Subject: Floor-mounted handling robots for our hire fleet

We rent robot cells to factories that need one for a season. We want a floor-mounted six-axis robot arm to load machines and stack parts, and we'd take 300 a year. Hirers drive them hard and bump them, and a unit may be moved a dozen times in its life.

The arm must carry 50 kg, with the load's centre up to 150 mm in front of the tool flange and 100 mm off its axis. It must reach 2,040 mm from its turning axis to the wrist centre, and turn through at least 300 degrees. We need 110 degrees a second on the three main axes, 200 on the wrist, and ±0.1 mm repeatability. It often works through a round machine opening of 300 mm, 800 mm deep, where loose cables get torn off.

Our grippers fit ISO 9409-1-80-6-M8. The floor plates take M20 bolts, and the foot with all that is fixed to it must stay within 650 by 850 mm, mating plugs apart. Our trucks have tines of 120 by 45 mm, and the arm may weigh 650 kg at most.

The control cabinet is a separate order and gives three-phase 400 V, 9 kW. Halls are dusty, at 5 to 40 °C, with some splashing, so we ask for IP54. The arm must hold its load when the power fails, and must still know its position after six months in the store. If an axis runs away with a full load, mechanical stops on the three main axes must catch it, as we expect under ISO 10218-1, and our fitters must be able to put the stop right on site. Wrists take most of the knocks, so they must be exchangeable on site too.

This is a middle-priced machine: cost counts, but a stopped hire costs us more. We assume you have the usual machine builder's shop, with turning, milling, grinding, sheet metal and welding, and outside suppliers for castings, forgings, mouldings, gears, heat treatment, electronics and drives.

## Design

**1. What the load asks of each axis**

The load's centre lies 190 + 150 mm in front of the tilt axis and 100 mm to the side, so 354 mm from it. Its weight is 490 N. Link masses are estimates.

| Axis | Holding the load at its worst | Rated |
|---|---|---|
| J2 | 490 N × 2.25 m = 1,100 N m, plus about 1,750 for the links | 3,150 N m |
| J3 | 490 N × 1.39 m = 680 N m, plus about 390 for the links | 1,225 N m |
| J4, J5 | 490 N × 0.354 m = 174 N m, plus about 11 | 265 and 235 N m |
| J6 | 490 N × 0.10 m = 49 N m | 122 N m |

J1 carries no weight but must swing about 525 kg m². Its peak of 4,900 N m gives 9.3 rad/s², so it reaches full speed in about 0.3 s.

**2. Links that add up to 2,040 mm**

The shoulder stands 145 mm in front of J1 and 540 mm high. The lower arm is 860 mm long. The forearm axis lies 150 mm above J3, and the wrist centre 1,025 mm along it. Stretched out, that makes 145 + 860 + √(1,025² + 150²) = 2,041 mm.

The lower arm stands on one side of the turret, bolted to the J2 reducer's output. A fork round the shoulder would need a second bearing and would push the motor off the axis. The elbow housing comes back inboard, so the forearm swings in J1's own plane.

**3. No balancer at the shoulder**

A spring or gas balancer would allow a smaller J2 motor, but adds a wearing part to a hired machine. The 28.4 N m motor through 139 to 1 gives 3,948 N m before losses, against about 2,850 needed. The reducer is rated at 3,724 N m. The 43 N m brake holds 5,980 N m at the joint.

**4. A slim front end without cables**

Motors in the wrist are the simple answer. But a 1 kW motor is 237 mm long. With its reducer ahead of the tilt axis it would push the flange out to about 320 mm, and the load alone would then use up J5's 235 N m. Its cables would also run into the opening.

So the three wrist motors sit at the elbow, 75 mm off the forearm axis, and no cable passes J4. J4 turns the forearm through a hollow reducer. J5 is driven by a 31 mm tube, J6 by a 16 mm shaft inside it. Mitre gears and two spur trains carry both drives round to the tilt axis. The price is coupling: turning J4 or J5 drags the later axes, and the controller must correct it.

With the wrist straight, its corners turn within a 236 mm circle. From the flange to the back of the forearm is 960 mm.

A gripper's own lines must run outside the forearm, where the opening would tear them off. So they lie under a guard of 2 mm steel, 380 mm long, which stands on two bosses and closes onto the forearm to within 3 mm. It takes a 20 mm bundle on each side and turns within a 162 mm circle. It ends 58 mm behind the wrist's joint, so that the wrist's screws stay free.

**5. A wrist that comes off as a unit**

Ten M6 screws hold the wrist to the forearm. Its two drives end in splines that slide into the long shafts, and the neck's flange has guided the wrist for 5 mm before the first teeth meet. The splines also take up heat: 564 mm of aluminium outgrows steel by about 0.2 mm over 35 K, and they may slide 1 mm either way.

**6. Cables through the turning axis**

A loop round the outside of the base would be the first thing a truck tears off. J1 therefore has a hollow reducer, and all twelve motor cables rise through a steel sleeve of 68 mm bore. Eight go on in a conduit, with one loop at the shoulder and one at the elbow, through the hollow lower arm.

**7. Stops that bend**

A J1 runaway brings an estimated 2,560 J. A polyurethane buffer of 5.5 mm could take at most 60 kN × 5.5 mm = 330 J. So each main axis ends on a steel pin that bends and is then renewed. A 40 mm pin of S355 with a 14 mm bore yields fully at (40³ − 14³)/6 × 345 = 3,520 N m, and takes 2,560 J in 0.73 rad, or 42 degrees. J1 and J2 use this pin, J3 a 30 mm one.

The bore is there for the fitters. The end of a bent pin points away from its seat, so a puller's thread there would pull askew. The bore leads to an M12 thread at the pin's root, which stays straight. The pins are pressed in with 0.02 mm: at 0.05 mm the larger one would take about 75 kN to draw, at 0.02 mm about 30 kN.

J2's pin ends 7 mm from the turret's barrel, too close for a new one to go in. A notch in the barrel's rim gives it room when the arm leans 25 degrees back.

**8. Materials and what each process asks**

- *Base, turret, lower arm, elbow housing:* ductile iron, sand cast. At 300 a year patterns pay, and welded boxes would need much fitting. The stop pins sit in the base and the lower arm, where grey iron could crack round a seat when its pin bends. Most drawn walls have 1.5 degrees of draft or more, and most machined faces 3 mm of stock.
- *Forearm, wrist fork, tilt housing:* A356, sand cast, because their weight loads J2 and J3.
- *Spur gears:* 16MnCr5, hobbed and case-hardened. Flanks aren't ground, which saves money and leaves some backlash.
- *Shafts:* 42CrMo4 with ground seats and hardened splines.
- *Wrist cap and gear cover:* 6061, turned and milled.
- *Connector plate, battery lid and line guard:* laser-cut steel, zinc-plated. The guard is folded.

**9. Bought parts**

- Six servo motors with brakes and absolute encoders, and six cycloidal reducers with their own main bearings and seals. J4's bearings take a tilting moment of 1,850 N m; holding the load asks about 800. A J3 runaway stop asks an estimated 3,500 of the 3,700 they take in a stop, too close for a guess: it must be worked out again with weighed parts.
- Mitre gears, ball bearings, lip seals, block clamps and connectors.
- Two lithium cells keep the encoders counting. At 0.3 mA, six months take 1.3 Ah. They're changed through a lid of their own, with the connectors left in.

**10. Order of assembly**

1. Press the cable sleeve into the base.
2. Screw the J1 reducer, with its centre gear, to the turret, lower it, and bolt it from below.
3. Fit the J1 motor, then the J2 reducer and motor.
4. Hang the lower arm, with its pins and conduit clamps, on J2.
5. Hang the elbow housing, with the J3 drive, on the arm.
6. Slide in the forearm with the J4 reducer and both long shafts.
7. Build and shim the wrist on the bench, and bolt it on while the shafts still turn freely. Then add the line guard and the wrist motors.
8. Fit the J1 pin, harness, connector plate and lid; grease and master.

For a wrist exchange on site, the J5 and J6 motors come off first, so that the splines can find their places. Their brakes go with them, so the gripper must be off and the hand hanging straight down before they're loosened. The wrist axes are then mastered again with gauge pins.

For a bent stop pin, the gripper comes off, the arm is propped and the power is locked off; for J2's pin, the arm leans 25 degrees back. The fitters saw the pin off at its seat, screw an M12 rod of class 10.9 into its root, since a plain one would yield at 30 kN, and draw it out with a tube and a nut. They look the seat over for cracks. The new pin, chilled in dry ice, shrinks by 0.03 mm or more and slides in by hand. Its sleeve follows, and its bore is filled with grease against rust, as are those of the first pins when the arm is built.

**11. Check against the brief**

| Target | Verdict |
|---|---|
| 50 kg at the given offsets | To be tested. On estimated masses the rated torques are enough, J2's with only about a tenth in hand |
| Reach 2,040 mm | Met, 2,041 mm |
| Turn 300° | Met, 340° |
| 110 and 200°/s | Rated 129 and 230 or more. To be tested: lifting at full stretch takes 5.5 kW at 110°/s and 6.4 kW at 129°/s, before losses, from a 4.4 kW motor, so both are for short moves, and how long these may last has to be worked out |
| ±0.1 mm | To be tested. J1's spur gears have 0.25 mm of play, which alone can show as 0.25/140/34.86 × 2,231 mm = 0.11 mm at the flange at full stretch, and the J5 spline's 0.14 mm as 0.05 mm when the load reverses. The play of all drives must be added up before release; if it's too much, J1's gears must be ground and set closer |
| 300 mm opening, 800 mm deep, no cables | Met by the arm itself with the wrist straight, 236 and 960 mm. The hand can't tilt fully inside the opening. A gripper's own lines are guarded along the forearm, but lie open over the last 450 mm to the flange, where the wrist turns. Their slack there must be tried in a 300 mm ring before release; it may cost J4 and J6 some travel |
| Tool flange, M20 bolts | Met for grippers that centre in the register: six M8 threads on an 80 mm circle round a 50 mm register, and eight 22 mm holes. The flange is 125 mm across where the standard has 100, so its front edge must be turned down to 100 mm for grippers that centre on the outside |
| 650 by 850 mm | Met, 550 by 733 mm over the connectors |
| Tines 120 by 45 mm | Met, pockets 132 by 60 mm |
| 650 kg | About 550 kg, estimated; to be weighed |
| 400 V, 9 kW | Voltage met. The motors' ratings add up to 14.1 kW, so the duty cycle is to be tested. The controller must hold their combined draw to 9 kW, and 110°/s must be checked under that limit before release |
| IP54, 5 to 40 °C | To be tested |
| Holds its load without power | A brake on every axis; to be tested |
| Position after six months | 1.3 Ah needed; to be tested |
| Runaway stops, ISO 10218-1 | To be tested; the energies are estimates |
| Stops and wrist put right on site | Both met by layout, times to be tested. A bent pin is sawn off, drawn by the thread at its root and renewed |
| Hard driving, knocks, a dozen moves | Not shown. Fatigue of gears, shafts and castings, the force of a knock, and a safe pose for the truck are still to be worked out |
| Middle price | Not costed |

Known weak spots: J1 twists its cables by about 330 degrees a metre, near their limit of 360. If they fail a twist test, J1 must be cut to the 300 degrees asked, which brings that down to about 290. A conduit stiffer than planned may let the elbow loop brush the shoulder loop, so its stiffness must be measured on a sample before it's ordered. With the arm folded and leaning well forward, the controller must limit J2 and J3 together, or the wrist meets the turret.

design.py (build123d, millimetres) builds the pieces and their assembly, and ends with product, the parts list, where each made piece names the folder of its shop programs. Its other words: bodies: what moves as one, the first standing still; joins: how the copies of a body hold; joints: a tree, each at 0 in the pose drawn; couples: gears, screws, belts and cables; cables: drawn only; order: each copy with the way it comes from, and how far; show: about six seconds of the product at work; stands: false if it is held, hung or bolted down; mounted: what a wall, door or bench holds; carries: the load of its use; yearly: how many are made in a year; spec: the ratings, loads, sizes and flows of such a product; drives: what moves each axis; tools: tool points with their payload; tolerances: datums, sizes and fits that matter, by piece. Part 1 of 5:

FILE: design.py
"""Six-axis industrial robot arm: 50 kg payload, 2,040 mm reach.

Each casting is drawn in the frame of its link, with x along the shoulder axis and -y forward:
base and turret from the floor, the lower arm from J2, the elbow and forearm from J3, the wrist from its centre.
"""

import math
from functools import cache
from typing import NamedTuple

from build123d import *


# ---------------------------------------------------------------- standards
PITCH = {3: 0.5, 4: 0.7, 5: 0.8, 6: 1, 8: 1.25, 10: 1.5, 12: 1.75, 16: 2}  # ISO 261, coarse
CLEARANCE = {3: 3.4, 4: 4.5, 5: 5.5, 6: 6.6, 8: 9, 10: 11, 12: 13.5, 16: 17.5}  # ISO 273, medium
COUNTERBORE = {4: 8, 5: 10, 6: 11, 8: 15, 10: 18, 12: 22, 16: 28}
HEAD = {3: 5.5, 4: 7, 5: 8.5, 6: 10, 8: 13, 10: 16, 12: 18, 16: 24}  # ISO 4762
HEXAGON = {3: 2.5, 4: 3, 5: 4, 6: 5, 8: 6, 10: 8, 12: 10, 16: 14}
CENTRE_THREAD = {16: (5, 12.5), 22: (8, 19), 35: (12, 28)}  # DIN 332 D, in the end of a shaft: size, depth
LOW_KEY = (5, 3, 1.9)  # for thin hubs and the walls of hollow shafts
KEY = {12: (4, 4, 2.5), 15: LOW_KEY, 16: (5, 5, 3), 20: LOW_KEY, 22: (6, 6, 3.5), 30: LOW_KEY, 35: (10, 8, 5)}  # DIN 6885: width, height, depth in the shaft
KEY_PLAY = 0.3  # over the key, in the hub
DRAFT = 1.5
SMALL_ROUND = 2  # on cast lugs and bosses, and at the root of a cast flange
STOCK = 3  # on the faces of a casting that are machined
PILOT_PLAY = 0.04  # comes off the spigot's diameter
DOWEL_PLAY, DOWEL_TRAVEL = 0.04, 1  # of a clocking pin in its slot, across and along
EDGE_BREAK, CAST_BREAK = 0.3, 0.5  # the chamfer that is cut on edges which a hand meets: between two cut faces, and where one is left as cast
TIGHT = {12: 0.02, 15: 0.02, 20: 0.03, 30: 0.03}  # the interference of a pressed hub, by its shaft
RING_TIGHT, RING_PLAY = 0.01, 0.02  # one ring of a ball bearing is pressed, and the other slides into its place
SEAL_TIGHT, BUSH_TIGHT, SLEEVE_TIGHT = 0.15, 0.04, 0.08
# The spur gears are hobbed to size and then hardened. A motor's pair has 0.1 module of backlash, so its centres may close by 0.2 (J1: 0.34) before it binds;
# a pair of the wrist's trains, whose seats are bored in one set-up, has 0.06
MOTOR_MESH, TRAIN_MESH = 0.05, 0.03  # of the module, off each tooth


def on_x(x, y=0, z=0, way=1):
    return Plane((x, y, z), x_dir=(0, 1, 0), z_dir=(way, 0, 0))


def on_y(y, x=0, z=0, way=1):
    return Plane((x, y, z), x_dir=(1, 0, 0), z_dir=(0, way, 0))


def on_z(z, x=0, y=0, way=1):
    return Plane((x, y, z), x_dir=(1, 0, 0), z_dir=(0, 0, way))


def polar(radius, angle):
    return radius * math.cos(math.radians(angle)), radius * math.sin(math.radians(angle))


def ring(circle, count, first=0):
    return tuple(polar(circle / 2, first + k * 360 / count) for k in range(count))


def either_side(circle, *angles):
    return tuple(polar(circle / 2, side * angle) for angle in angles for side in (1, -1))


def corners(x, y):
    return (x, y), (-x, y), (-x, -y), (x, -y)


def within(frame, *planes):
    """A plane that is given in the coordinates of another, and so on."""
    for plane in planes:
        frame = Plane(frame.location * plane.location)
    return frame


def turned(plane, angle):
    return Plane(plane.location * Rot(0, 0, angle))


class Holes(NamedTuple):
    """Equal holes that go into a face, against its normal."""
    face: Plane
    spots: tuple
    d: float
    depth: float
    kind: str = "drilled"  # or tapped, reamed, sunk
    pitch: float = 0
    drilled_to: float = 0  # where the drill goes on, into a room

    @property
    def drill_depth(self):
        return self.drilled_to or self.depth + {"tapped": 2 * self.pitch, "reamed": 1.5}.get(self.kind, 0)

    @property
    def drill(self):
        return round(self.d - {"tapped": self.pitch, "reamed": 0.2 if self.d < 13 else 0.5}.get(self.kind, 0) + 0.001, 1)

    def on(self, frame):
        return self._replace(face=within(frame, self.face))


def tapped(face, spots, size, depth, pitch=0):
    return Holes(face, tuple(spots), size, depth, "tapped", pitch or PITCH[size])


class Bolts(NamedTuple):
    """Cap screws that clamp a thickness, the grip, onto a tapped face."""
    face: Plane
    spots: tuple
    size: int
    length: float
    grip: float

    @property
    def threads(self):
        return tapped(self.face, self.spots, self.size, self.length - self.grip + 2 * PITCH[self.size])

    @property
    def clear(self):
        return Holes(self.face.offset(self.grip), self.spots, CLEARANCE[self.size], self.grip)

    def sunk(self, depth):
        return Holes(self.face.offset(self.grip + depth), self.spots, COUNTERBORE[self.size], depth, "sunk")

    def on(self, frame):
        return self._replace(face=within(frame, self.face))

    def places(self):
        return [within(self.face, on_z(self.grip, x, y)) for x, y in self.spots]


class DowelSlot(NamedTuple):
    """A milled slot along x that goes into a face, with a lead-in at its mouth."""
    face: Plane
    width: float
    depth: float


class Dowels(NamedTuple):
    """ISO 2338 pins that stand half in each of two faces. A pilot on the origin, or the first of two pins, locates the upper piece; the last pin only clocks it."""
    face: Plane
    spots: tuple
    d: float
    length: float

    @property
    def below(self):
        return Holes(self.face, self.spots, self.d, self.length / 2, "reamed")

    @property
    def above(self):
        """The hole of the locating pin."""
        turned_over, depth = Plane(self.face.origin, x_dir=self.face.x_dir, z_dir=-self.face.z_dir), self.length / 2 + 1
        return Holes(turned_over, tuple((x, -y) for x, y in self.spots[:-1]), self.d, depth, "reamed", drilled_to=depth + 0.7)

    @property
    def slot(self):
        """The slot of the clocking pin points at what locates the piece, so that the distance between the two may scatter."""
        *_, locator, pin = (self.face.from_local_coords((x, y, 0)) for x, y in ((0, 0), *self.spots))
        return DowelSlot(Plane(pin, x_dir=pin - locator, z_dir=-self.face.z_dir), self.d + DOWEL_PLAY, self.above.depth)

    def on(self, frame):
        return self._replace(face=within(frame, self.face))

    def places(self):
        return [within(self.face, on_z(-self.length / 2, x, y)) for x, y in self.spots]


class Bore(NamedTuple):
    """A machined bore that goes into a face, with a lead-in at its mouth."""
    face: Plane
    d: float
    depth: float
    lead: float = 0.8


class Seat(NamedTuple):
    """A machined face: all that stands on it is taken off, within a circle or a square of that size."""
    face: Plane
    size: float
    rise: float = 8
    square: bool = False


class Pocket(NamedTuple):
    """A milled floor with its walls: two circles, on the origin and along x, and the tangents between them."""
    face: Plane
    radii: tuple
    centres: float
    rise: float


class Groove(NamedTuple):
    """A turned groove round z, with the diameter of its floor and that of the face it is cut into."""
    d: float
    face: float
    start: float
    width: float


SEAT_CORNER = 16  # a face mill's radius
ENCODER_PLUG = 15  # no power socket has this thread
SHAFT_COLLAR = (6, 4)  # a motor's shaft has a shoulder: so much wider, and so far before the flange


class Motor(NamedTuple):
    """An AC servo: its flange face lies on z = 0, its shaft points to +z and its sockets to +y."""
    name: str
    side: float
    length: float
    flange: float
    pilot: float
    circle: float
    screw: int
    screw_length: float
    shaft: int
    reach: float
    plug: int
    kg: float

    @property
    def bolts(self):
        return Bolts(on_z(0, way=-1), ring(self.circle, 4, 45), self.screw, self.screw_length, self.flange)

    @property
    def seat(self):
        return self.side + 6

    @property
    def end_thread(self):
        return tapped(on_z(self.reach), ((0, 0),), *CENTRE_THREAD[self.shaft])

    def socket(self, k):
        """Socket 0 is the encoder's, socket 1 takes power and brake."""
        return on_y(self.side / 2, z=0.1 * self.side + 4 + (self.plug + ENCODER_PLUG + 5) * k - self.length)

    def plug_size(self, k):
        return self.plug if k else ENCODER_PLUG


class Reducer(NamedTuple):
    """A cycloidal reducer: its case seats on z = 0, with the spigot below and the flange above."""
    name: str
    ratio: float
    flange: tuple  # diameter, thickness
    spigot: tuple  # diameter, depth
    body: tuple  # diameter, top
    carrier: tuple  # diameter, from, to
    drive: tuple  # the input: diameter, bore, from, to
    case_bolts: Bolts
    output_bolts: Bolts
    dowel: Dowels
    o_ring: float  # its place on the spigot
    way: tuple  # where the grease passes through the carrier
    kg: float


class Gear(NamedTuple):
    module: float
    teeth: int
    width: float
    backlash: float = TRAIN_MESH

    @property
    def tip(self):
        return self.module * (self.teeth + 2)


class EndPlate(NamedTuple):
    """A washer and a countersunk screw, which draw a pinion against the shoulder of its motor's shaft."""
    d: float
    thick: float
    size: int
    length: float


class Circlip(NamedTuple):
    """Its width and its lugs count outward from the floor of its groove: in a bore they are negative."""
    name: str
    groove: float
    slot: float
    thick: float
    width: float
    lug: float
    eye: float

    def seat(self, face, start):
        return Groove(self.groove, face, start, self.slot)


# ---------------------------------------------------------------- axes and pose
J2_OUT, J2_HEIGHT = 145, 540
ARM_LENGTH = 860
J4_OFFSET = 150
FOREARM_LENGTH = 1025
FLANGE_OUT = 190
PAYLOAD = 50  # kg
LEAN, RISE = 25, 15

GROUND = Plane.XY
ARM = Plane(Pos(0, -J2_OUT, J2_HEIGHT) * Rot(-LEAN, 0, 0))
ELBOW = Plane(ARM.location * Pos(0, 0, ARM_LENGTH) * Rot(LEAN - RISE, 0, 0))
IN_ELBOW = on_z(J4_OFFSET, y=-FOREARM_LENGTH)  # the wrist centre
WRIST = within(ELBOW, IN_ELBOW)

# ---------------------------------------------------------------- motors and reducers
MAIN_MOTOR = Motor("AC servo motor 180, 4.4 kW, 28.4 N m, 400 V 16 A, with 24 V brake of 43 N m, absolute encoder, thermal protector and oil seal", 180, 258, 18, 114.3, 200, 12, 35, 35, 79, 27, 26)
ELBOW_MOTOR = Motor("AC servo motor 130, 2.3 kW, 15 N m, 400 V 8 A, with 24 V brake of 20 N m, absolute encoder, thermal protector and oil seal", 130, 290, 13, 110, 145, 8, 25, 22, 55, 17, 14)
WRIST_MOTOR = Motor("AC servo motor 90, 1 kW, 4 N m, 400 V 3 A, with 24 V brake of 4 N m, absolute encoder, thermal protector and oil seal", 90, 215, 8, 80, 100, 6, 16, 16, 35, 17, 5)

J1_REDUCER = Reducer("hollow cycloidal reducer 200, 34.86 to 1, 1960 N m, with main bearings and seal", 34.86, (347, 34), (290, 10), (290, 80), (260, -10, 92), (120, 84, -34, 50),
                     Bolts(Plane.XY, ring(320, 12, 5), 12, 50, 34), Bolts(on_z(92), ring(200, 9, 10), 16, 50, 28), Dowels(on_z(92), (polar(100, 30),), 10, 24), -5, (0, 118), 50)
J2_REDUCER = Reducer("cycloidal reducer 380, 139 to 1, 3724 N m, with main bearings and seal", 139, (295, 52), (245, 57), (245, 52), (222, -57, 74), (52, 35, -124, 20),
                     Bolts(Plane.XY, ring(272, 16, 11.25), 10, 70, 52), Bolts(on_z(74), ring(180, 15, 12), 12, 40, 22), Dowels(on_z(74), (polar(62, 0),), 10, 20), -10, polar(44, -96), 44)
J3_REDUCER = Reducer("cycloidal reducer 125, 121 to 1, 1225 N m, with main bearings and seal", 121, (221, 22), (186, 42), (186, 22), (160, -42, 38), (38, 22, -86, 10),
                     Bolts(Plane.XY, ring(204, 12, 15), 8, 35, 22), Bolts(on_z(38), ring(130, 12, 15), 10, 35, 20), Dowels(on_z(38), (polar(42, 0),), 8, 20), -8, (0, 28), 14)
J4_REDUCER = Reducer("hollow cycloidal reducer C25, 59 to 1, 465 N m, with seal, a seat for a second in its bore, and main bearings for a tilting moment of 1850 N m, 3700 in a stop", 59, (185, 30), (154, 26), (154, 30),
                     (130, -26, 37), (68, 36, -68, 10),
                     Bolts(Plane.XY, ring(170, 12, 15), 6, 35, 23), Bolts(on_z(37, way=-1), ring(108, 12, 15), 8, 80, 63), Dowels(on_z(37), (polar(54, 90),), 6, 16), -8, (), 12.5)
J5_REDUCER = Reducer("cycloidal reducer 25, 41 to 1, 245 N m, with main bearings and seal", 41, (142, 12), (115, 28), (100, 24), (92, -35, 20), (22, 12, -35, 18),
                     Bolts(Plane.XY, ring(130, 8, 7.5) + ring(130, 8, 37.5), 5, 25, 12), Bolts(on_z(-35), either_side(72, 22, 54, 86, 118), 8, 75, 55),
                     Dowels(on_z(-35, way=-1), (polar(36, 0),), 6, 16), -8, (-22, 0), 3.8)
J6_REDUCER = Reducer("cycloidal reducer 12, 41 to 1, 122 N m, with main bearings and seal", 41, (128, 16), (104, 38), (104, 16), (92, -38, 23), (22, 12, -38, -5),
                     Bolts(Plane.XY, ring(116, 8, 22.5), 5, 20, 10), Bolts(on_z(23), either_side(64, 49, 71, 109, 131), 6, 20, 10), Dowels(on_z(23), (polar(36, 180),), 6, 12), -8, (), 3)
O_RING_CORD, O_RING_GROOVE = 2, (1.6, 2.7)  # groove: depth, width
WAY_D = 8

# ---------------------------------------------------------------- base
FOOT = ((275, 170), (200, 320))  # the octagon's corners in one quadrant
PAD_HEIGHT, FOOT_TOP = 5, 35
PAD_INNER = (135, 165)
ANCHOR_SPOTS = corners(168, 282) + corners(215, 205)
NECK = ((220, 30), (199, 115), (186, 238))  # radius, height: an arc
NECK_INSIDE = 177
DECK_UNDER, DECK_TOP, J1_SEAT = 128, 164, 158
NOTCHES = Holes(on_z(NECK[2][1]), ring(2 * NECK[2][0] + 3, 16, 6), 11.113, 28, "milled")
TUBE_X, TUBE_TOP, TUBE_TOP_Y = (118, 275), 133, 110  # the two fork pockets
POCKET_X, POCKET_Z = (129, 261), (58, 118)
BOX_HALF, BOX_BACK, BOX_TOP = 110, 370, 162
BOX_OPENING, BOX_CORNER, TUNNEL_STEP = (168, 106, 84), 8, 264  # the opening: wide, high, middle
BOX_BOSS = (88, 295, 200)
J1_STOP, J1_PAD, J1_STOP_BOSS = on_z(170, y=238), (50, 26), (40, 62)  # the stop pin's pad: half width and reach behind the pin; the boss under it: half width and depth
SLEEVE_D, SLEEVE_BORE, SLEEVE_SEAT, SLEEVE_TOP = 80, 68, 78, 342
SLEEVE_NOSE = (75.5, 8.5)  # diameter and length of the 15 degree cone that leads the seal on, to DIN 3760
LINER_BORE, LINER_LENGTH, LINER_FLANGE, LINER_TIGHT = 62, 20, (108, 4), 0.2  # a soft bush in each mouth of the sleeve; the upper one roofs the seal
LINER_SEAT, LINER_DEPTH = 70, LINER_LENGTH + 1  # each mouth is bored for its bush
PLATE_SIZE, PLATE_THICK = (208, 146), 4.76
GASKET_THICK, GASKET_WIDTH, REBATE = 2, 4.5, (5, 1.6)  # the rebate round the opening, wide and deep, squeezes the gasket by a fifth
PLATE = on_y(BOX_BACK, z=BOX_OPENING[2])
PLATE_BOLTS = Bolts(PLATE, corners(94, 63) + ((0, 63), (0, -63)), 5, 12, PLATE_THICK)
CONNECTOR_X, CONNECTOR_CUTOUT, CONNECTOR_FLANGE, CONNECTOR_BACK = (-45, 45), (35, 86), (43, 113, 4), 14  # heavy-duty connector, size 16 B
CONNECTOR_SEAL, CONNECTOR_RECESS = (40, 94, 1.5), 1.2  # the flange gasket, and the depth of its recess
CONNECTOR_BOLTS = Bolts(Plane.XY, corners(16, 51.5), 4, 8, CONNECTOR_FLANGE[2])
LEVER_WIDTH, LEVER_REACH = 57, 68  # over the two locking levers, swung open
HATCH, HATCH_OPENING, LID_SIZE = on_z(BOX_TOP + 1, y=318), (102, 68), (130, 96)  # the cells are changed through the roof of the box
HATCH_DEPTH = HATCH.origin.Z - BOX_OPENING[2] - BOX_OPENING[1] / 2
LID_BOLTS = Bolts(HATCH, corners(58, 41), 5, 12, PLATE_THICK)
BOARD_SIZE, BOARD_HOLES, STANDOFF = (62, 96, 1.6), corners(26, 43), 10
BOARD_PLUG = (0, -41)
BOARD_BOLTS = Bolts(Plane.XY, BOARD_HOLES, 3, 6, BOARD_SIZE[2])

# ---------------------------------------------------------------- turret
TURRET_SEAT, RIM_PARTING, RIM_TOP, RIM_R = 250, 258, 268, 215
DRUM_R, DRUM_TOP, LID_UNDER, GEAR_ROOM_R = 190, 320, 308, 172
SKIRT_R, SKIRT_BOTTOM, SKIRT_ANGLE = (191, 206), 221, 35
DOG_REACH, DOG_WIDTH, DOG_ROOT, DOG_FILLET = 252, 30, 70, 19
MARK_ANGLE, MARK_BOTTOM = 35, 178  # the hanging zero-mark bracket
BARREL_R, BARREL_X, BARREL_WALL = 166, (-122, 12), 16
UPRIGHT = ((-296, 430), (-254, 362), (-216, 315), (-172, 264), (-62, 264), (-62, 420))  # y, z
LEG_FILLET = 30  # where the leg meets the barrel
BARREL_BOSS = (-186, -152, 724)  # from y, to y, top
J2_BLOCK, J2_BLOCK_END = (160, 200, 25, 39), 62  # inner and outer radius, and from its radial line to the struck side and to the other; x of its end
J2_BLOCK_ANGLES, J2_LUG_BACK = (-112, 3), -60  # the second block stands on a lug behind the barrel, which runs out at that x
FIN_X, FIN_Y, FIN_TOP = (62, 78), (62, 175), 470
LEG_RIB_X, LEG_RIB_TOP = (-124, -100), 368  # ties the leg to the pedestal of the J1 motor
J1_WHEEL, J1_PINION = Gear(2.5, 112, 20, MOTOR_MESH), Gear(2.5, 32, 22, MOTOR_MESH)
J1_MOTOR_ANGLE, PEDESTAL_TOP, PEDESTAL_R, PEDESTAL_PLATE = 140, 372, 66, 24
J1_MOTOR_XY = polar(J1_WHEEL.module * (J1_WHEEL.teeth + J1_PINION.teeth) / 2, J1_MOTOR_ANGLE)
J1_WHEEL_Z, J1_WHEEL_WEB, J1_WHEEL_BORE, J1_WHEEL_DISH = 284, 11, 94, 250
J1_WHEEL_BOLTS = Bolts(Plane.XY, ring(106, 6), 6, 20, J1_WHEEL_WEB)
# A boss in the lid holds the centre gear's second bearing from below, and the sleeve's seal, flush, from above
LID_BOSS, J1_BEARING_Z = (305, 332, 58, 72), 303  # the boss: from, to, and its radius above and below the lid
SLEEVE_SEAL, SEAL_LEAD = (SLEEVE_D, 100, 10), (1.6, 14)  # DIN 3760 AS; length and angle of its seat's lead-in
RIM_DATUMS = Holes(on_z(RIM_TOP), ring(406, 4, 90)[:2], 8, RIM_TOP - TURRET_SEAT + STOCK, "reamed")  # tie the J1 motor's pilot to the reducer's

J1_AT = on_z(TURRET_SEAT, way=-1)
J1_MOTOR_AT = Plane((*J1_MOTOR_XY, PEDESTAL_TOP), x_dir=(0, -1, 0), z_dir=(0, 0, -1))
J2_AT = on_x(BARREL_X[1], -J2_OUT, J2_HEIGHT)
J2_MOTOR_AT = Plane((BARREL_X[0], -J2_OUT, J2_HEIGHT), x_dir=(0, -1, 0), z_dir=(1, 0, 0))

# ---------------------------------------------------------------- lower arm
SHOULDER_FACE, SHOULDER_R, SHOULDER_POCKET, SHOULDER_FLOOR = 80, 148, 133, 111
ELBOW_FACE, ELBOW_HUB_R, ELBOW_POCKET, ELBOW_FLOOR, ELBOW_HUB_OUT = 125, 108, 90, 153, 199
ARM_ROWS = (  # z; x of the inner face, of the crease and of the outer face; half width at the crease and at the outer face
    (0, 88, 205, 255, 141, 90),
    (100, 98, 212, 260, 120, 76),
    (190, 108, 218, 264, 106, 66),
    (280, 122, 225, 268, 96, 61),
    (380, 140, 235, 273, 88, 58),
    (480, 154, 241, 277, 83, 55),
    (580, 160, 241, 277, 82, 53),
    (680, 159, 234, 274, 85, 54),
    (770, 151, 220, 266, 92, 60),
    (860, 136, 206, 254, 101, 68),
)
ARM_WALL, CLAMP_BOSS = 11, 20  # thick, as cast
SHOULDER_SLOPE = ((90, -200), (288, 260))  # x, z: the slant that opens the shoulder pocket
ELBOW_SLOPE = ((290, 630), (ELBOW_HUB_OUT, 852))
TEARDROP = (728, 24, 220)  # z and radius of its tail, x of its floor
ARM_PADS = ((205, 34, 42, 272), (645, 28, 32, 288))  # z, length, half width, x of the face
ARM_WINDOWS, ARM_WINDOW = (370, 600), (110, 62)
SHOULDER_RIBS, SHOULDER_RIB = range(48, 360, 72), (9, 58, 10, 26)  # their angles; thickness, inner radius, and height there and at the wall
SHOULDER_RING, ELBOW_BOSS = (52, 61), (26, 6)  # radii of the ring that joins the ribs; diameter and height of the boss round the grease plug
J2_STOP_R, J2_STOP_ANGLE, J2_STOP_X, J2_STOP_BOSS = 176, 100.5, (104, 170), 38  # its pin is met by the two blocks of the turret
J2_PIN_LEAN, J2_PIN_ROOM = 25, ((44, 25), (34, 51))  # the pin is changed with the arm leaning so far back, through a notch in the rim of the barrel: its diameters and depths
J3_STOP_R, J3_STOP_ANGLE, J3_STOP_X, J3_STOP_BOSS = 136, -92, (150, 202), 27  # its pin is met by the bar and by the lug of the elbow housing
J2_MARK = ((-20, -140), (-13, -182, 8), (13, -182, 8), (20, -140)), 108  # the lugs of the zero marks: outline in y and z, and x of the end
J3_MARK = ((-100, -16), (-117, -9, 4), (-117, 9, 4), (-100, 16)), 156
J2_OUT_AT = on_x(BARREL_X[1])

# ---------------------------------------------------------------- elbow housing
GEARBOX = ((0, 26), (24, 27), (42, 60), (112, 63), (112, 252), (98, 265), (0, 268), (-92, 265), (-120, 205), (-120, 66), (-52, 28))  # x, z
GEARBOX_FRONT, GEARBOX_BACK, GEARBOX_BEVEL, GEARBOX_WALL = -205, -76, 38, 16
SNOUT_R, SNOUT_FACE = 95, -222
J3_BARREL_R, J3_SEAT, J3_MOTOR_WALL = 113, 92, 18
J3_MOUNT_R, J3_FLARE = 91, (12, 36)  # the barrel narrows toward the motor
CHIN, CHIN_X = ((-196, 64), (-90, -34), (-72, -34), (-72, 64)), (-3, 48)  # y, z: the web under the gear box
GUSSET_X, GUSSET = (101, 112), ((-84, 254), (-20, 156), (8, 126), (8, 104), (-84, 70))
SADDLE_X, SADDLE = (68, 104), ((-84, 150), (-16, 150), (8, 126), (8, 90), (-95, 10), (-132, 30), (-136, 52, 16), (-160, 64), (-84, 64))  # ties gusset, gear box and bar to the barrel
ELBOW_BAR, ELBOW_BLOCK = (-146, -98, 18, 107), (-97, 99, 136)  # from y, to y, z, x of the end; y, z, x of the end
J3_LUG_ANGLE, J3_LUG = 63.5, ((100, 0), (150, 0, 4), (150, 16, 10), (112, 62), (90, 50))  # its struck side lies along that angle from +y
WRIST_TEETH = {4: (34, 66, 12), 5: (39, 61, 10), 6: (44, 56, 10)}  # of pinion and wheel, and the wheel's width
WRIST_GEARS = {axis: (Gear(1.5, pinion, width + 2, MOTOR_MESH), Gear(1.5, wheel, width, MOTOR_MESH)) for axis, (pinion, wheel, width) in WRIST_TEETH.items()}
WRIST_CENTRES = 75
WRIST_MOTOR_ANGLE = {4: 209, 5: 133, 6: 47}  # about the forearm, from +x toward +z
WHEEL_BACK = {4: -124, 5: -110, 6: -96}  # y; each pinion runs 3 clear of the next wheel
WEB_Y, WEB_WINDOWS, WEB_WINDOW = (-159, -142), ring(184, 3, 30), 36  # a web across the gear room holds the bearing of the J4 wheel
J4_BEARING_Z = 20  # from the wheel's back
SPUR_PAIRS = {1: (J1_PINION, J1_WHEEL)} | WRIST_GEARS
END_PLATES = {MAIN_MOTOR.shaft: EndPlate(45, 8, 12, 30), WRIST_MOTOR.shaft: EndPlate(20, 3.5, 5, 16)}
PINION_HUB, END_GAP = {MAIN_MOTOR.shaft: 60, WRIST_MOTOR.shaft: 30}, 1  # the washer stays so far off the end of the shaft
J4_WHEEL_SEAT = WHEEL_BACK[4] - SNOUT_FACE + J4_REDUCER.drive[2]  # from the wheel's back to the end of the reducer's sleeve
J4_WHEEL_BOLTS = Bolts(on_z(J4_WHEEL_SEAT, way=-1), ring(56, 6), 5, 20, 9)

DRAW_BOLTS = {  # the input gears of J2 and J3 are drawn onto the ends of their motors' shafts
    J2_REDUCER.name: Bolts(on_z(MAIN_MOTOR.reach + BARREL_X[0] - BARREL_X[1]), ((0, 0),), MAIN_MOTOR.end_thread.d, 80, 55),
    J3_REDUCER.name: Bolts(on_z(ELBOW_MOTOR.reach - J3_SEAT), ((0, 0),), ELBOW_MOTOR.end_thread.d, 50, 35),
}

J3_AT = on_x(J3_SEAT)
J3_OUT_AT = on_x(J3_SEAT, z=ARM_LENGTH)
J3_MOTOR_AT = Plane((0, 0, 0), x_dir=(0, 0, 1), z_dir=(1, 0, 0))
J4_AT = on_y(SNOUT_FACE, z=J4_OFFSET, way=-1)


def wrist_motor_at(axis):
    x, z = polar(WRIST_CENTRES, WRIST_MOTOR_ANGLE[axis])
    return Plane((x, GEARBOX_BACK, J4_OFFSET + z), x_dir=(-1, 0, 0) if axis == 6 else (0, 0, 1), z_dir=(0, -1, 0))


# ---------------------------------------------------------------- forearm and wrist
FOREARM_BACK, FOREARM_R, FOREARM_WALL, FOREARM_HUB_R = -255, 48, 7, 71
FOREARM_CONE = (-322, -420)  # y
FOREARM_BOSSES, FOREARM_BOSS_TOP = (-430, -672), 67
GUARD_Y, GUARD_HALF, GUARD_THICK = (-385, -765), 42, 2  # the guard over a gripper's lines: from and to, half width, sheet
GUARD_EDGE = (-440, 29, 40)  # its lower edges rise from that y to the back, to pass the cone: y, and both heights over the forearm's axis
GUARD_BOLTS = Bolts(on_z(J4_OFFSET + FOREARM_BOSS_TOP), tuple((0, y) for y in FOREARM_BOSSES), 8, 12, GUARD_THICK)
NECK_JOINT, NECK_R, NECK_FLANGE = 202, 60, 14
FOREARM_FRONT = NECK_JOINT - FOREARM_LENGTH
NECK_BOLTS = Bolts(on_y(NECK_JOINT), ring(108, 10, 18), 6, 25, NECK_FLANGE)
NECK_DOWEL = Dowels(on_y(NECK_JOINT), ((52, 0),), 6, 16)
FORK_GAP, FORK_BARREL_R, FORK_SEAT, FORK_CHEEK = (-42, 38), 85, 68, 58
CHEEK_R, TAIL_R, NOSE_R = 64, 42, 36
TRAIN_FLOOR, COVER_FACE, TRAIN_ROOM, COVER_THICK = 53, 88, (51, 30.5), 9  # from the middle, toward -x
CAP_R, CAP_STEP, CAP_DOME_R, CAP_TOP, CAP_WALL = 75, 88, 59, 102, 4
CAP_ROUND, CAST_ROUND = 5, 8  # the edges of the cap and of the tool flange, and those of the cast barrels and hubs
CAP_BOLTS = Bolts(Plane.XY, ring(130, 8, 22.5), 5, 25, 15)  # through the spare holes of the reducer's flange
TILT_X, TILT_R, TILT_NOSE_R, TILT_CONE, TILT_FACE = (-40, 36), 50, 70, (-86, -108), -150
OUTPUT_RECESS = 3

# Bearings, rings and seals of the drives
BEARINGS = {"6001": (12, 28, 8), "6804": (20, 32, 7), "6805": (25, 37, 7), "6806": (30, 42, 7), "6813": (65, 85, 10), "6817": (85, 110, 13), "6818": (90, 115, 13),
            "6901": (12, 24, 6), "6902": (15, 28, 7), "6907": (35, 55, 10), "3902": (15, 28, 10)}
TIGHT_OUTSIDE = "6813", "3902"  # it is their outer ring that turns
OPEN_BEARINGS = "6817", "6818"  # they run in the grease of a reducer
TIGHT_SEATS = {size: outside - RING_TIGHT for size, (_, outside, _) in BEARINGS.items()}  # for an outer ring that turns under a standing load
SEATS = {size: (TIGHT_SEATS[size] if size in TIGHT_OUTSIDE else outside + RING_PLAY, width) for size, (_, outside, width) in BEARINGS.items()}  # diameter, depth
NEEDLE = (12, 18, 16)  # HK1216
# The mitre pairs are set without drawing a press fit. A cross shaft and the J6 input shaft lie between two shims of 0.1 to 0.9, which add up to the measured room;
# a mitre shim passes over its gear's tips. The quill and the J6 sleeve are set with their housings, by a shim of 0.3 to 0.9 under the flange.
# The stub's shim is chosen by measuring, before its gear is pressed on.
SHIM, FLANGE_SHIM = 0.5, 0.61
SHIMS = {"Mitre shim": (51.5, 55), "Cover shim": (17, 24), "Stub shim": (12, 18)}
SHAFT_CIRCLIP = Circlip("shaft circlip DIN 471 12 x 1, groove 11.5 x 1.1", 11.5, 1.1, 1, 1.8, 3.3, 1.7)
QUILL_CIRCLIP = Circlip("shaft circlip DIN 471 25 x 1.2, groove 23.9 x 1.3", 23.9, 1.3, 1.2, 3, 4.4, 2)
BORE_CIRCLIP = Circlip("bore circlip DIN 472 55 x 2, groove 58 x 2.15", 58, 2.15, 2, -5, -6.8, 2.5)
QUILL_SEAL, TILT_SEAL, TUBE_SEAL, NOSE_CAP = (25, 37, 7), (70, 85, 5), (35, 47, 7), (24, 7)

# Three mitre pairs turn the drives across the wrist and into the tilt housing. Lengths along a shaft count from the apex of its mitre gear
MITRE, MITRE_FRONT, MITRE_BACK, MITRE_HUB, MITRE_PASS = Gear(2, 24, 10), 18.5, 40, 35, 52
HUB_BEARING = MITRE_BACK - BEARINGS["6907"][2]
MITRE_ROOM, MITRE_RELIEF = 56, (17, 33)  # the machined room round the tips of a mitre gear, and its stretch in the tilt housing
TILT_GEAR_ROOM = 31  # the radius of the cored room round the J6 sleeve's gear
SHAFT_D, MITRE_BORE, WAY_THROUGH = 12, 20, 13
CROSS_Y = {5: 160, 6: 100}  # the cross shafts, behind the wrist centre
J6_BEARINGS, J6_SHAFT_END, THROUGH_END = (48, 90), 140, 84
J6_CIRCLIP = on_y(-J6_BEARINGS[1] - BEARINGS["6907"][2] - SHIM, way=-1)
J6_MOUTH = 105
THROUGH_BEARING = TILT_X[1] - OUTPUT_RECESS - BEARINGS["6001"][2]
NOSE_FACE = 66.5
NOSE_BEARING = NOSE_FACE + NOSE_CAP[1]

# Two trains of spur gears run under the cover, from the cross shafts to the tilt axis. The large idler of J5 rides on the cross shaft of J6
LARGE_GEAR, J5_CROSS_GEAR, SMALL_IDLER = Gear(1.5, 44, 12), Gear(1.5, 36, 12), Gear(1.5, 28, 12)
TRAIN_AT, IDLER_LIP, SPACER = {5: 72, 6: 58}, 2, (15, 18, 4)
STUD_CENTRES = LARGE_GEAR.module * (LARGE_GEAR.teeth + SMALL_IDLER.teeth) / 2
STUD_ANGLE = math.degrees(math.acos(CROSS_Y[6] / 2 / STUD_CENTRES))
STUD_SPOT, STUD_FOOT, STUD_TIGHT = polar(STUD_CENTRES, STUD_ANGLE), (10, 10), 0.02
STUD_POSITION = 0.02  # the zone in which the stud's seat and the cover's locating pin lie; in fork and cover, both are cut in one set-up
TRAIN_SIDE, COVER = on_x(-TRAIN_FLOOR, way=-1), on_x(-COVER_FACE, way=-1)
TRUNNION_PILOT, TRUNNION_FLANGE = 70, (89, 4)  # the flange with its shim
TILT_FLOAT = 1  # the J5 reducer alone holds the tilt housing along its axis: the far bearing's inner ring stays so far off the trunnion's shoulder
TILT_BEARING = -TILT_X[0] - TILT_SEAL[2] - 2 * TILT_FLOAT - BEARINGS["6813"][2]
TRUNNION_BOLTS = Bolts(TRAIN_SIDE, ring(80, 6, STUD_ANGLE + 30), 5, 14, TRUNNION_FLANGE[1])
COVER_BOLTS = Bolts(COVER, either_side(115, 90, 150) + ((82, 47), (82, -47), (166, 35.5), (166, -35.5)), 4, 12, COVER_THICK - 4.5)
COVER_DOWELS = Dowels(COVER, ((-57.5, 0), (125, 41.5)), 4, 10)

# The wrist is a unit. Its quill (J5) and its stub (J6) end in hardened splines, which slide in the two long shafts of the forearm.
# The cartridge's flange has guided it for 5 when the first teeth meet. The quill's spline has 0.14 of play on its flanks, which takes up the 0.06 that pilots
# and seats may stray; the inner shaft is free to follow the stub
CARTRIDGE_PILOT, CARTRIDGE_FLANGE, CARTRIDGE_ROOM, QUILL_BEARING = 64, (84, 20), 26, 54  # the flange with its shim
CARTRIDGE_END = QUILL_BEARING + BEARINGS["6805"][2] + 3 + QUILL_SEAL[2]
CARTRIDGE_BOLTS = Bolts(on_y(NECK_JOINT), ring(73, 4, 45), 4, 30, CARTRIDGE_FLANGE[1])
QUILL_SPLINE, STUB_SPLINE = Gear(0.7, 33, 14, 0.1), Gear(0.7, 14, 12, 0.05)
SPLINE_Y, RUN_OUT, SPLINE_FLOAT = {5: 240, 6: 234}, 9, 1  # where a spline begins, the relief before it, and how far it may slide either way
SPLINE_LEAD, SLOT_RELIEF = 1.6, 2.5  # the chamfer on a spline and on its socket; the width of a groove in which a slotting tool runs out
TUBE_D, TUBE_BORE, TUBE_JOURNAL, TUBE_SEAT = 31, 21, 30, 22
INNER_D, INNER_JOURNAL, INNER_HOLE = 16, 15, 9
BAR_CHAMFER, RAMP, QUILL_BORES = 0.8, 1.5, (13.5, 18.5)
J5_WHEEL_LIP, END_PLAY = (8, 9.5), 0.1  # the lip lies between a seal and the inner shaft's bearing: from, to
WHEEL_LAND = {5: 4, 6: 7}  # behind its keyway a wheel is tight all round on its shaft, which keeps the grease in
INNER_BEARING = WHEEL_BACK[5] - J5_WHEEL_LIP[1]  # y of its back
TUBE_BEARING = WHEEL_BACK[4] - J4_WHEEL_SEAT + BEARINGS["6806"][2]
TUBE_BACK = INNER_BEARING - BEARINGS["6902"][2] - END_PLAY
SEAL_SLEEVE_Y = TUBE_BEARING - BEARINGS["6806"][2], SNOUT_FACE - J4_REDUCER.carrier[2] - 5  # from the tube's rear bearing through the seal in the J4 carrier
TUBE_LENGTH = FOREARM_LENGTH + TUBE_BACK - SPLINE_Y[5] + SPLINE_FLOAT
INNER_LENGTH = FOREARM_LENGTH + WHEEL_BACK[6] - SPLINE_Y[6] + SPLINE_FLOAT
STEADY_Y, STEADY_WEB, STEADY_BUSH = 260, (256, 271), (INNER_D + 0.3, TUBE_SEAT, 15)  # they keep the long shafts centred while the wrist is off

FLANGE_D, FLANGE_THICK = 125, 20
FLANGE_REGISTER = (50, 6)  # ISO 9409-1-80-6-M8
FLANGE_THREADS = tapped(on_z(FLANGE_THICK), ring(80, 6, 30), 8, FLANGE_THICK)
FLANGE_DOWEL = Holes(on_z(FLANGE_THICK), ((40, 0),), 8, 10, "reamed")

J5_AT = on_x(FORK_SEAT)
J6_AT = on_y(TILT_FACE, way=-1)
FLANGE_AT = on_y(FLANGE_THICK - FLANGE_OUT, way=-1)


# ---------------------------------------------------------------- stops, grease plugs, zero holes and harness clips
class StopPin(NamedTuple):
    """A pin of S355 in a polyurethane sleeve. In a runaway it bends, at 345 N/mm2 or more, and is then renewed."""
    d: float
    seat: float
    shoulder: float  # over the seat's mouth
    free: float

    def bore(self, face):
        return Bore(face, self.d - STOP_TIGHT, self.seat)

    @property
    def holes(self):
        """The thread at its root, by which the stub of a bent pin is drawn, and the bore that leads to it."""
        size, length, bore = STOP_DRAW
        return tapped(on_z(-self.seat, way=-1), ((0, 0),), size, length), Holes(on_z(self.free), ((0, 0),), bore, self.free + self.seat - length)


# With the payload at full reach and speed, gravity at its worst and the motor still giving its rated torque:
#   J1 and J2 bend their pins at 3,520 N m. J1 is stopped with 2,560 J at 42 degrees of bend, and would ride over at 61; J2 with 2,200 J at 36, and would ride over at 70.
#   J3 bends its pin at 1,390 N m, is stopped with 800 J at 33 degrees, and would ride over at 66; the J4 bearings then carry 3,500 N m at most
STOP_NECK, STOP_TIGHT, STOP_EDGE, STOP_SLEEVE = 30, 0.02, 1.5, (29, 40, 30)
STOP_DRAW = (12, 20, 14)  # the thread at a pin's root, its length, and the bore that leads to it
STOP_PIN, ELBOW_PIN = StopPin(40, 54, 40, 82), StopPin(STOP_NECK, 40, 41, 74)
J2_STOP = on_x(J2_STOP_X[0], *polar(J2_STOP_R, J2_STOP_ANGLE), way=-1)
J3_STOP = within(on_z(ARM_LENGTH), on_x(J3_STOP_X[0], *polar(J3_STOP_R, J3_STOP_ANGLE), way=-1))
PLUG_D, PLUG_LENGTH = 10, 8  # DIN 906, M10 x 1


def port(face, depth):
    return tapped(face, ((0, 0),), PLUG_D, min(PLUG_LENGTH + 3, depth), 1)._replace(drilled_to=depth)


# Every gear room has an inlet and an outlet
BASE_PORT_Z, TILT_BOSS, GALLERY_Z = 148, (20, -82, 55), 29
BASE_PORTS = (port(on_y(-194, z=BASE_PORT_Z, way=-1), 194 - J1_REDUCER.way[1] + 3),)
TURRET_PORTS = (port(on_z(DRUM_TOP, 110, -40), 14), port(on_z(DRUM_TOP, 10, 130), 14), *[port(on_x(BARREL_X[0] - STOCK, -J2_OUT, z, way=-1), 27) for z in (337, 678)])
ARM_PORTS = (port(within(on_x(SHOULDER_FLOOR), on_z(0, *J2_REDUCER.way)), 27), port(within(on_x(ELBOW_FLOOR + ELBOW_BOSS[1], z=ARM_LENGTH), on_z(0, *J3_REDUCER.way)), 31))
ELBOW_PORTS = (port(on_x(GEARBOX[8][0], -174, 180, way=-1), 15), port(on_x(GEARBOX[8][0], -117, 95, way=-1), 15), port(on_z(-J3_BARREL_R, 43, way=-1), 30))
# The wrist motors' pilots are bored from a datum hole on the forearm's axis, which is reamed together with the J4 seats, and tapped and plugged afterwards
ELBOW_DATUM = port(on_y(GEARBOX_BACK + 2 * STOCK, z=J4_OFFSET), GEARBOX_WALL + 2 * STOCK)
FORK_PORTS = tuple(port(on_z(way * NOSE_R, 0, CROSS_Y[6], way=way), 14) for way in (1, -1))
TILT_PORTS = tuple(port(on_z(way * TILT_BOSS[2], *TILT_BOSS[:2], way=way), TILT_BOSS[2] - GALLERY_Z + 2) for way in (1, -1))
TILT_PORTS += tuple(port(on_z(way * (TILT_R - 0.2), -8, -8, way=way), 26) for way in (1, -1))
CAP_PORT = port(on_x(CAP_DOME_R, z=26), 10)
COVER_PORTS = tuple(port(on_z(COVER_THICK, *spot), COVER_THICK) for spot in ((-36, 20), (130, -22)))


def zero_hole(face, depth, d=6):
    return Holes(face, ((0, 0),), d, depth, "reamed")


def radial(frame, radius, angle, height):
    """The plane that faces outward from the frame's z."""
    return within(turned(frame, angle), on_x(radius, z=height))


# Each axis is mastered by two reamed holes: in line for one gauge pin (J1, J2, J5), or side by side for a gauge with two (J3, J4, J6).
# They meet with J2 leaning back by the angle of its lower stop block, J3 square, and the other axes at zero
J1_ZERO_Z, J2_ZERO_R, J3_ZERO_X, J5_ZERO = 195, 170, (96, 140), polar(79.5, 195)


class Clamp(NamedTuple):
    """A block clamp to DIN 3015-1 on z = 0: two halves and a steel cover plate, with a screw on each side of a bore along y."""
    bore: float
    long: float
    high: float
    spacing: float
    screw: float

    @property
    def bolts(self):
        return Bolts(Plane.XY, ((self.spacing / 2, 0), (-self.spacing / 2, 0)), 6, self.screw, self.high + CLAMP_PLATE)

    def way(self, face, along=0):
        """A plane across its bore, whose z runs as the cables do."""
        return within(face, on_y(along, z=self.high / 2))


def clamp_face(point, normal, run):
    return Plane(point, x_dir=Vector(run).cross(Vector(normal)), z_dir=normal)


def clamp_pad(face):
    return Pocket(within(face, on_z(0, -28)), (18, 18), 56, 14)


# The conduit is held by its ribs, and the cables by rubber inserts with a hole for each, which the clamps squeeze: under the deck, on the turret and on the elbow
CLAMP_WIDTH, CLAMP_PLATE, INSERT_THICK, INSERT_TIGHT = 30, 3, 20, 1
CONDUIT_CLAMP, SMALL_CLAMP, LARGE_CLAMP = Clamp(34.5, 71, 58, 52, 70), Clamp(38, 71, 58, 52, 70), Clamp(56, 86, 66, 66, 80)
BASE_CLIP = clamp_face((0, 140, 96), (0, 0, -1), (0, -1, 0))
RIB_CLIP = clamp_face((-153, -16, LEG_RIB_TOP), (0, 0, 1), (-1, 0, 0))
FIN_CLIP = clamp_face((FIN_X[0], 108, 420), (-1, 0, 0), (0, *polar(1, 60)))
EAR_X, EAR = (-36, -20), ((10, 560), (45, 565), (120, 640, 16), (116, 676, 12), (40, 702, 12), (-40, 660))  # on the back of the barrel, it carries the foot of the shoulder loop
EAR_CLIP = clamp_face((EAR_X[1], 75, 670), (1, 0, 0), (0, *polar(1, 70)))
ARM_CLIPS = clamp_face((136, 60, 360), (-1, 0, 0), (0, *polar(1, 200))), clamp_face((168, 60, ARM_WINDOWS[1]), (-1, 0, 0), (0, 1, 0))  # beside each window
ELBOW_PAD, ELBOW_PAD_HALF, ELBOW_PAD_THICK, ELBOW_PAD_FOOT = on_y(122, -17, -15), 34, 18, 74  # it overhangs the J3 motor, which keeps the cables out of the stop pin's way
ELBOW_CLIPS = [clamp_face(ELBOW_PAD.origin + (x, 0, 0), (0, 1, 0), (1, 0, 0)) for x in (-17, 17)]  # for the conduit's end, and for the cables; both run along J3's axis
ENCODER_CABLE, POWER_CABLE = 6.5, {1: 12, 2: 12, 3: 9, 4: 8, 5: 8, 6: 8}
UPPER_LEADS = [(3, 0), (4, 1), (4, 0), (5, 1), (5, 0), (6, 1), (6, 0)]  # by axis and socket
IN_CONDUIT, IN_TRUNK = ({(3, 1): (0, 0)} | dict(zip(UPPER_LEADS, ring(circle, 7))) for circle in (19, 24))
TRUNK_TWIST = 115  # the bundle lies turned by so much when it reaches the elbow
IN_BRANCH = {(1, 1): (7.5, -4.5), (1, 0): (5.5, 8.5), (2, 1): (-7.5, -4.5), (2, 0): (-5.5, 8.5)}
IN_SLEEVE = dict(zip([(3, 1), (1, 1), (2, 1), *UPPER_LEADS[:4], (1, 0), (2, 0), *UPPER_LEADS[4:]], ring(17.5, 3) + ring(42, 9)))
IN_BASE_CLAMP = {lead: (x, -y) for lead, (x, y) in IN_SLEEVE.items()}
PIN_ROWS = {axis: ((-1) ** axis, (axis - 1) // 2 - 1) for axis in POWER_CABLE}  # column and row in each connector
IN_GROMMET = {(axis, k): (0.8 * CONNECTOR_X[1 - k] + 9 * column, 8 + 18 * row) for axis, (column, row) in PIN_ROWS.items() for k in (0, 1)}
GROMMET, GROMMET_THICK, GROMMET_TIGHT = on_y(TUNNEL_STEP, z=BOX_OPENING[2]), 20, 2
INSERTS = {"Base insert": (LARGE_CLAMP, IN_BASE_CLAMP), "Trunk insert": (SMALL_CLAMP, IN_TRUNK), "Branch insert": (SMALL_CLAMP, IN_BRANCH)}


def cable_size(axis, socket):
    return POWER_CABLE[axis] if socket else ENCODER_CABLE


def clamp_threads(*faces, clamp=SMALL_CLAMP):
    return [clamp.bolts.on(face).threads for face in faces]


# ---------------------------------------------------------------- what is machined on each casting
class Cuts:
    """The machined features of one casting, by name."""

    def __init__(self, **features):
        self.__dict__.update(features)

    def __iter__(self):
        for feature in self.__dict__.values():
            yield from feature if type(feature) in (tuple, list) else [feature]


def motor_cuts(motor, at, wall):
    face = within(at, on_z(0, way=-1))
    return Seat(face, motor.seat, square=True), Bore(face, motor.pilot, wall), motor.bolts.on(at).threads

BASE = Cuts(
    pads=Seat(on_z(0, way=-1), 800),
    anchors=Holes(on_z(FOOT_TOP), ANCHOR_SPOTS, 22, FOOT_TOP),
    washers=Holes(on_z(FOOT_TOP), ANCHOR_SPOTS, 40, 1.5, "sunk"),
    locators=Holes(on_z(FOOT_TOP), ((205, -250), (-205, 250)), 12, FOOT_TOP, "reamed"),
    recess=Bore(on_z(DECK_TOP), J1_REDUCER.carrier[0], DECK_TOP - J1_SEAT),
    sleeve=Bore(on_z(J1_SEAT), SLEEVE_SEAT, J1_SEAT - DECK_UNDER),
    screws=J1_REDUCER.output_bolts.on(J1_AT).clear,
    heads=J1_REDUCER.output_bolts.on(J1_AT).sunk(3),
    dowel=J1_REDUCER.dowel.on(J1_AT).slot,
    notches=NOTCHES,
    stop=STOP_PIN.bore(J1_STOP),
    lid=LID_BOLTS.threads,
    back=Seat(PLATE, 300),
    plate=PLATE_BOLTS.threads,
    clips=clamp_threads(BASE_CLIP, clamp=LARGE_CLAMP),
    ports=BASE_PORTS,
    way=Holes(on_z(J1_SEAT), ((0, -J1_REDUCER.way[1]),), WAY_D, J1_SEAT - BASE_PORT_Z),
    drain=Holes(on_z(DECK_TOP), (polar(153, -105),), 8, DECK_TOP - DECK_UNDER),  # lets water out of the well round the reducer
    zero=zero_hole(radial(Plane.XY, 188.5, MARK_ANGLE, J1_ZERO_Z), 7),
)
TURRET = Cuts(
    seat=Seat(J1_AT, J1_REDUCER.flange[0] + 7),
    pilot=Bore(J1_AT, J1_REDUCER.spigot[0], 30),
    case=J1_REDUCER.case_bolts.on(J1_AT).threads,
    bearing=Bore(on_z(LID_BOSS[0], way=-1), SEATS["6818"][0], J1_BEARING_Z + SEATS["6818"][1] + 1 - LID_BOSS[0], 1.5),
    seal=Bore(on_z(J1_BEARING_Z + SEATS["6818"][1] + 1, way=-1), SLEEVE_SEAL[1], LID_BOSS[1] - J1_BEARING_Z - SEATS["6818"][1] - 1, 0),
    seal_face=Seat(on_z(LID_BOSS[1]), 2 * LID_BOSS[2] + 2, STOCK + 1),
    datums=RIM_DATUMS,
    j1_motor=motor_cuts(MAIN_MOTOR, J1_MOTOR_AT, 10),
    j2_motor=motor_cuts(MAIN_MOTOR, J2_MOTOR_AT, 22),
    j2_seat=Seat(J2_AT, J2_REDUCER.flange[0] + 7),
    j2_pilot=Bore(J2_AT, J2_REDUCER.spigot[0], 36),
    j2_case=J2_REDUCER.case_bolts.on(J2_AT).threads,
    j2_pin_room=[Holes(J2_AT.offset(STOCK), (polar(J2_STOP_R, J2_STOP_ANGLE - J2_PIN_LEAN),), d, depth, "milled") for d, depth in J2_PIN_ROOM],
    clips=clamp_threads(FIN_CLIP, RIB_CLIP, EAR_CLIP),
    ports=TURRET_PORTS,
    j1_zero=zero_hole(radial(Plane.XY, SKIRT_R[1] + 5, MARK_ANGLE, J1_ZERO_Z), 19),
    j2_zero=zero_hole(within(turned(J2_AT, J2_BLOCK_ANGLES[0]), on_z(J2_BLOCK_END - BARREL_X[1], J2_ZERO_R)), 10),
)
LOWER_ARM = Cuts(
    j2_face=Seat(on_x(SHOULDER_FACE, way=-1), 420),
    j2_recess=Bore(on_x(SHOULDER_FACE, way=-1), J2_REDUCER.carrier[0], 6),
    j2_screws=J2_REDUCER.output_bolts.on(J2_OUT_AT).clear,
    j2_heads=J2_REDUCER.output_bolts.on(J2_OUT_AT).sunk(4),
    j2_dowel=J2_REDUCER.dowel.on(J2_OUT_AT).slot,
    j2_stop=STOP_PIN.bore(J2_STOP),
    j3_face=Seat(on_x(ELBOW_FACE, z=ARM_LENGTH, way=-1), 248),
    j3_recess=Bore(on_x(ELBOW_FACE, z=ARM_LENGTH, way=-1), J3_REDUCER.carrier[0], 5),
    j3_screws=J3_REDUCER.output_bolts.on(J3_OUT_AT).clear,
    j3_heads=J3_REDUCER.output_bolts.on(J3_OUT_AT).sunk(4),
    j3_dowel=J3_REDUCER.dowel.on(J3_OUT_AT).slot,
    j3_stop=ELBOW_PIN.bore(J3_STOP),
    clip_pads=[clamp_pad(clip) for clip in ARM_CLIPS],
    clips=clamp_threads(*ARM_CLIPS),
    dress=tuple(tapped(on_x(x, z=z), ((half - 14, 0), (14 - half, 0)), 6, 9) for z, _, half, x in ARM_PADS),
    ports=ARM_PORTS,
    j2_zero=zero_hole(on_x(J2_MARK[1], z=-J2_ZERO_R), J2_MARK[1] - SHOULDER_FACE),
    j3_zero=zero_hole(radial(on_x(0, z=ARM_LENGTH), 117, 180, J3_ZERO_X[1]), 10),
)
ELBOW_HOUSING = Cuts(
    j3_seat=Seat(J3_AT, J3_REDUCER.flange[0] + 7, 22),
    j3_pilot=Bore(J3_AT, J3_REDUCER.spigot[0], J3_REDUCER.spigot[1] + 2),
    j3_case=J3_REDUCER.case_bolts.on(J3_AT).threads,
    j3_motor=motor_cuts(ELBOW_MOTOR, J3_MOTOR_AT, J3_MOTOR_WALL),
    j4_seat=Seat(J4_AT, 2 * SNOUT_R + 10),
    j4_pilot=Bore(J4_AT, J4_REDUCER.spigot[0], 33),
    j4_case=J4_REDUCER.case_bolts.on(J4_AT).threads,
    j4_bearing=Bore(on_y(WEB_Y[0], z=J4_OFFSET, way=-1), SEATS["6817"][0], WEB_Y[1] - WEB_Y[0], 1.5),
    datum=ELBOW_DATUM,
    wrist_motors=[cut for axis in WRIST_GEARS for cut in motor_cuts(WRIST_MOTOR, wrist_motor_at(axis), GEARBOX_WALL)],
    clip_seat=Seat(ELBOW_PAD, 110),
    clips=clamp_threads(*ELBOW_CLIPS),
    ports=ELBOW_PORTS,
    zeros=(zero_hole(on_y(ELBOW_BAR[0] + 2.5, J3_ZERO_X[0], ELBOW_BAR[2], way=-1), 10), zero_hole(radial(J4_AT, SNOUT_R, 90, -8), 8)),
)
FOREARM_NOSE = on_y(FOREARM_FRONT, z=J4_OFFSET, way=-1)
FOREARM = Cuts(
    back=Seat(on_y(FOREARM_BACK, z=J4_OFFSET), 160),
    recess=Bore(on_y(FOREARM_BACK, z=J4_OFFSET), J4_REDUCER.carrier[0], 4),
    output=J4_REDUCER.output_bolts.on(J4_AT).threads,
    dowel=J4_REDUCER.dowel.on(J4_AT).slot,
    nose=Seat(FOREARM_NOSE, 2 * NECK_R + 10),
    pilot=Bore(FOREARM_NOSE, CARTRIDGE_FLANGE[0], CARTRIDGE_ROOM),
    steady=Bore(FOREARM_NOSE.offset(NECK_JOINT - STEADY_WEB[0]), SEATS["6806"][0], STEADY_WEB[1] - STEADY_WEB[0], 1.5),
    screws=NECK_BOLTS.on(IN_ELBOW).clear,
    neck_dowel=NECK_DOWEL.on(IN_ELBOW).slot,
    bosses=GUARD_BOLTS.threads,
    zero=zero_hole(radial(J4_AT, FOREARM_HUB_R, 90, 60), 8),
)
WRIST_FORK = Cuts(
    j5_seat=Seat(J5_AT, 2 * FORK_BARREL_R + 10),
    j5_pilot=Bore(J5_AT, J5_REDUCER.spigot[0], FORK_SEAT - FORK_GAP[1]),
    j5_case=J5_REDUCER.case_bolts.on(J5_AT).threads,
    cap=CAP_BOLTS.on(J5_AT).threads,
    cover_face=Seat(COVER, 460),
    cover=COVER_BOLTS.threads,
    cover_dowels=COVER_DOWELS.below,
    train_room=Pocket(TRAIN_SIDE, TRAIN_ROOM, CROSS_Y[5], COVER_FACE - TRAIN_FLOOR),
    trunnion=Bore(TRAIN_SIDE, TRUNNION_PILOT, TRAIN_FLOOR + FORK_GAP[0]),
    trunnion_screws=TRUNNION_BOLTS.threads,
    cross_bearings=[Bore(on_x(-TRAIN_FLOOR, y, way=-1), SEATS["6907"][0], TRAIN_FLOOR - HUB_BEARING + SHIM, 0.5) for y in CROSS_Y.values()],
    cross_ways=[Bore(on_x(SHIM - HUB_BEARING, y, way=-1), MITRE_PASS, 14.5, 0) for y in CROSS_Y.values()],
    stud=Holes(TRAIN_SIDE, (STUD_SPOT,), STUD_FOOT[0], TRAIN_FLOOR + FORK_GAP[0], "reamed"),
    neck_face=Seat(on_y(NECK_JOINT), 220),
    neck_pilot=Bore(on_y(NECK_JOINT), CARTRIDGE_PILOT, NECK_JOINT - CROSS_Y[5] - HUB_BEARING + 0.5),
    neck_room=Bore(on_y(CROSS_Y[5] + HUB_BEARING - 0.5), MITRE_ROOM, CROSS_Y[5] + HUB_BEARING - 0.5 - CROSS_Y[6] - 12, 0),
    neck=NECK_BOLTS.threads,
    neck_dowel=NECK_DOWEL.below,
    cartridge=CARTRIDGE_BOLTS.threads,
    nose_face=Holes(on_y(NOSE_FACE - 4, way=-1), ((0, 0),), 30, 4, "sunk"),
    nose_bearing=Bore(on_y(NOSE_FACE, way=-1), SEATS["6901"][0], NOSE_CAP[1] + SEATS["6901"][1], 0.4),
    nose_way=Holes(on_y(NOSE_FACE, way=-1), ((0, 0),), 20, 22),
    ports=FORK_PORTS,
    zero=Holes(J5_AT, (J5_ZERO,), 4, FORK_SEAT - FORK_GAP[1], "reamed"),
)
TILT_FLOOR = on_x(TILT_X[1] - OUTPUT_RECESS)
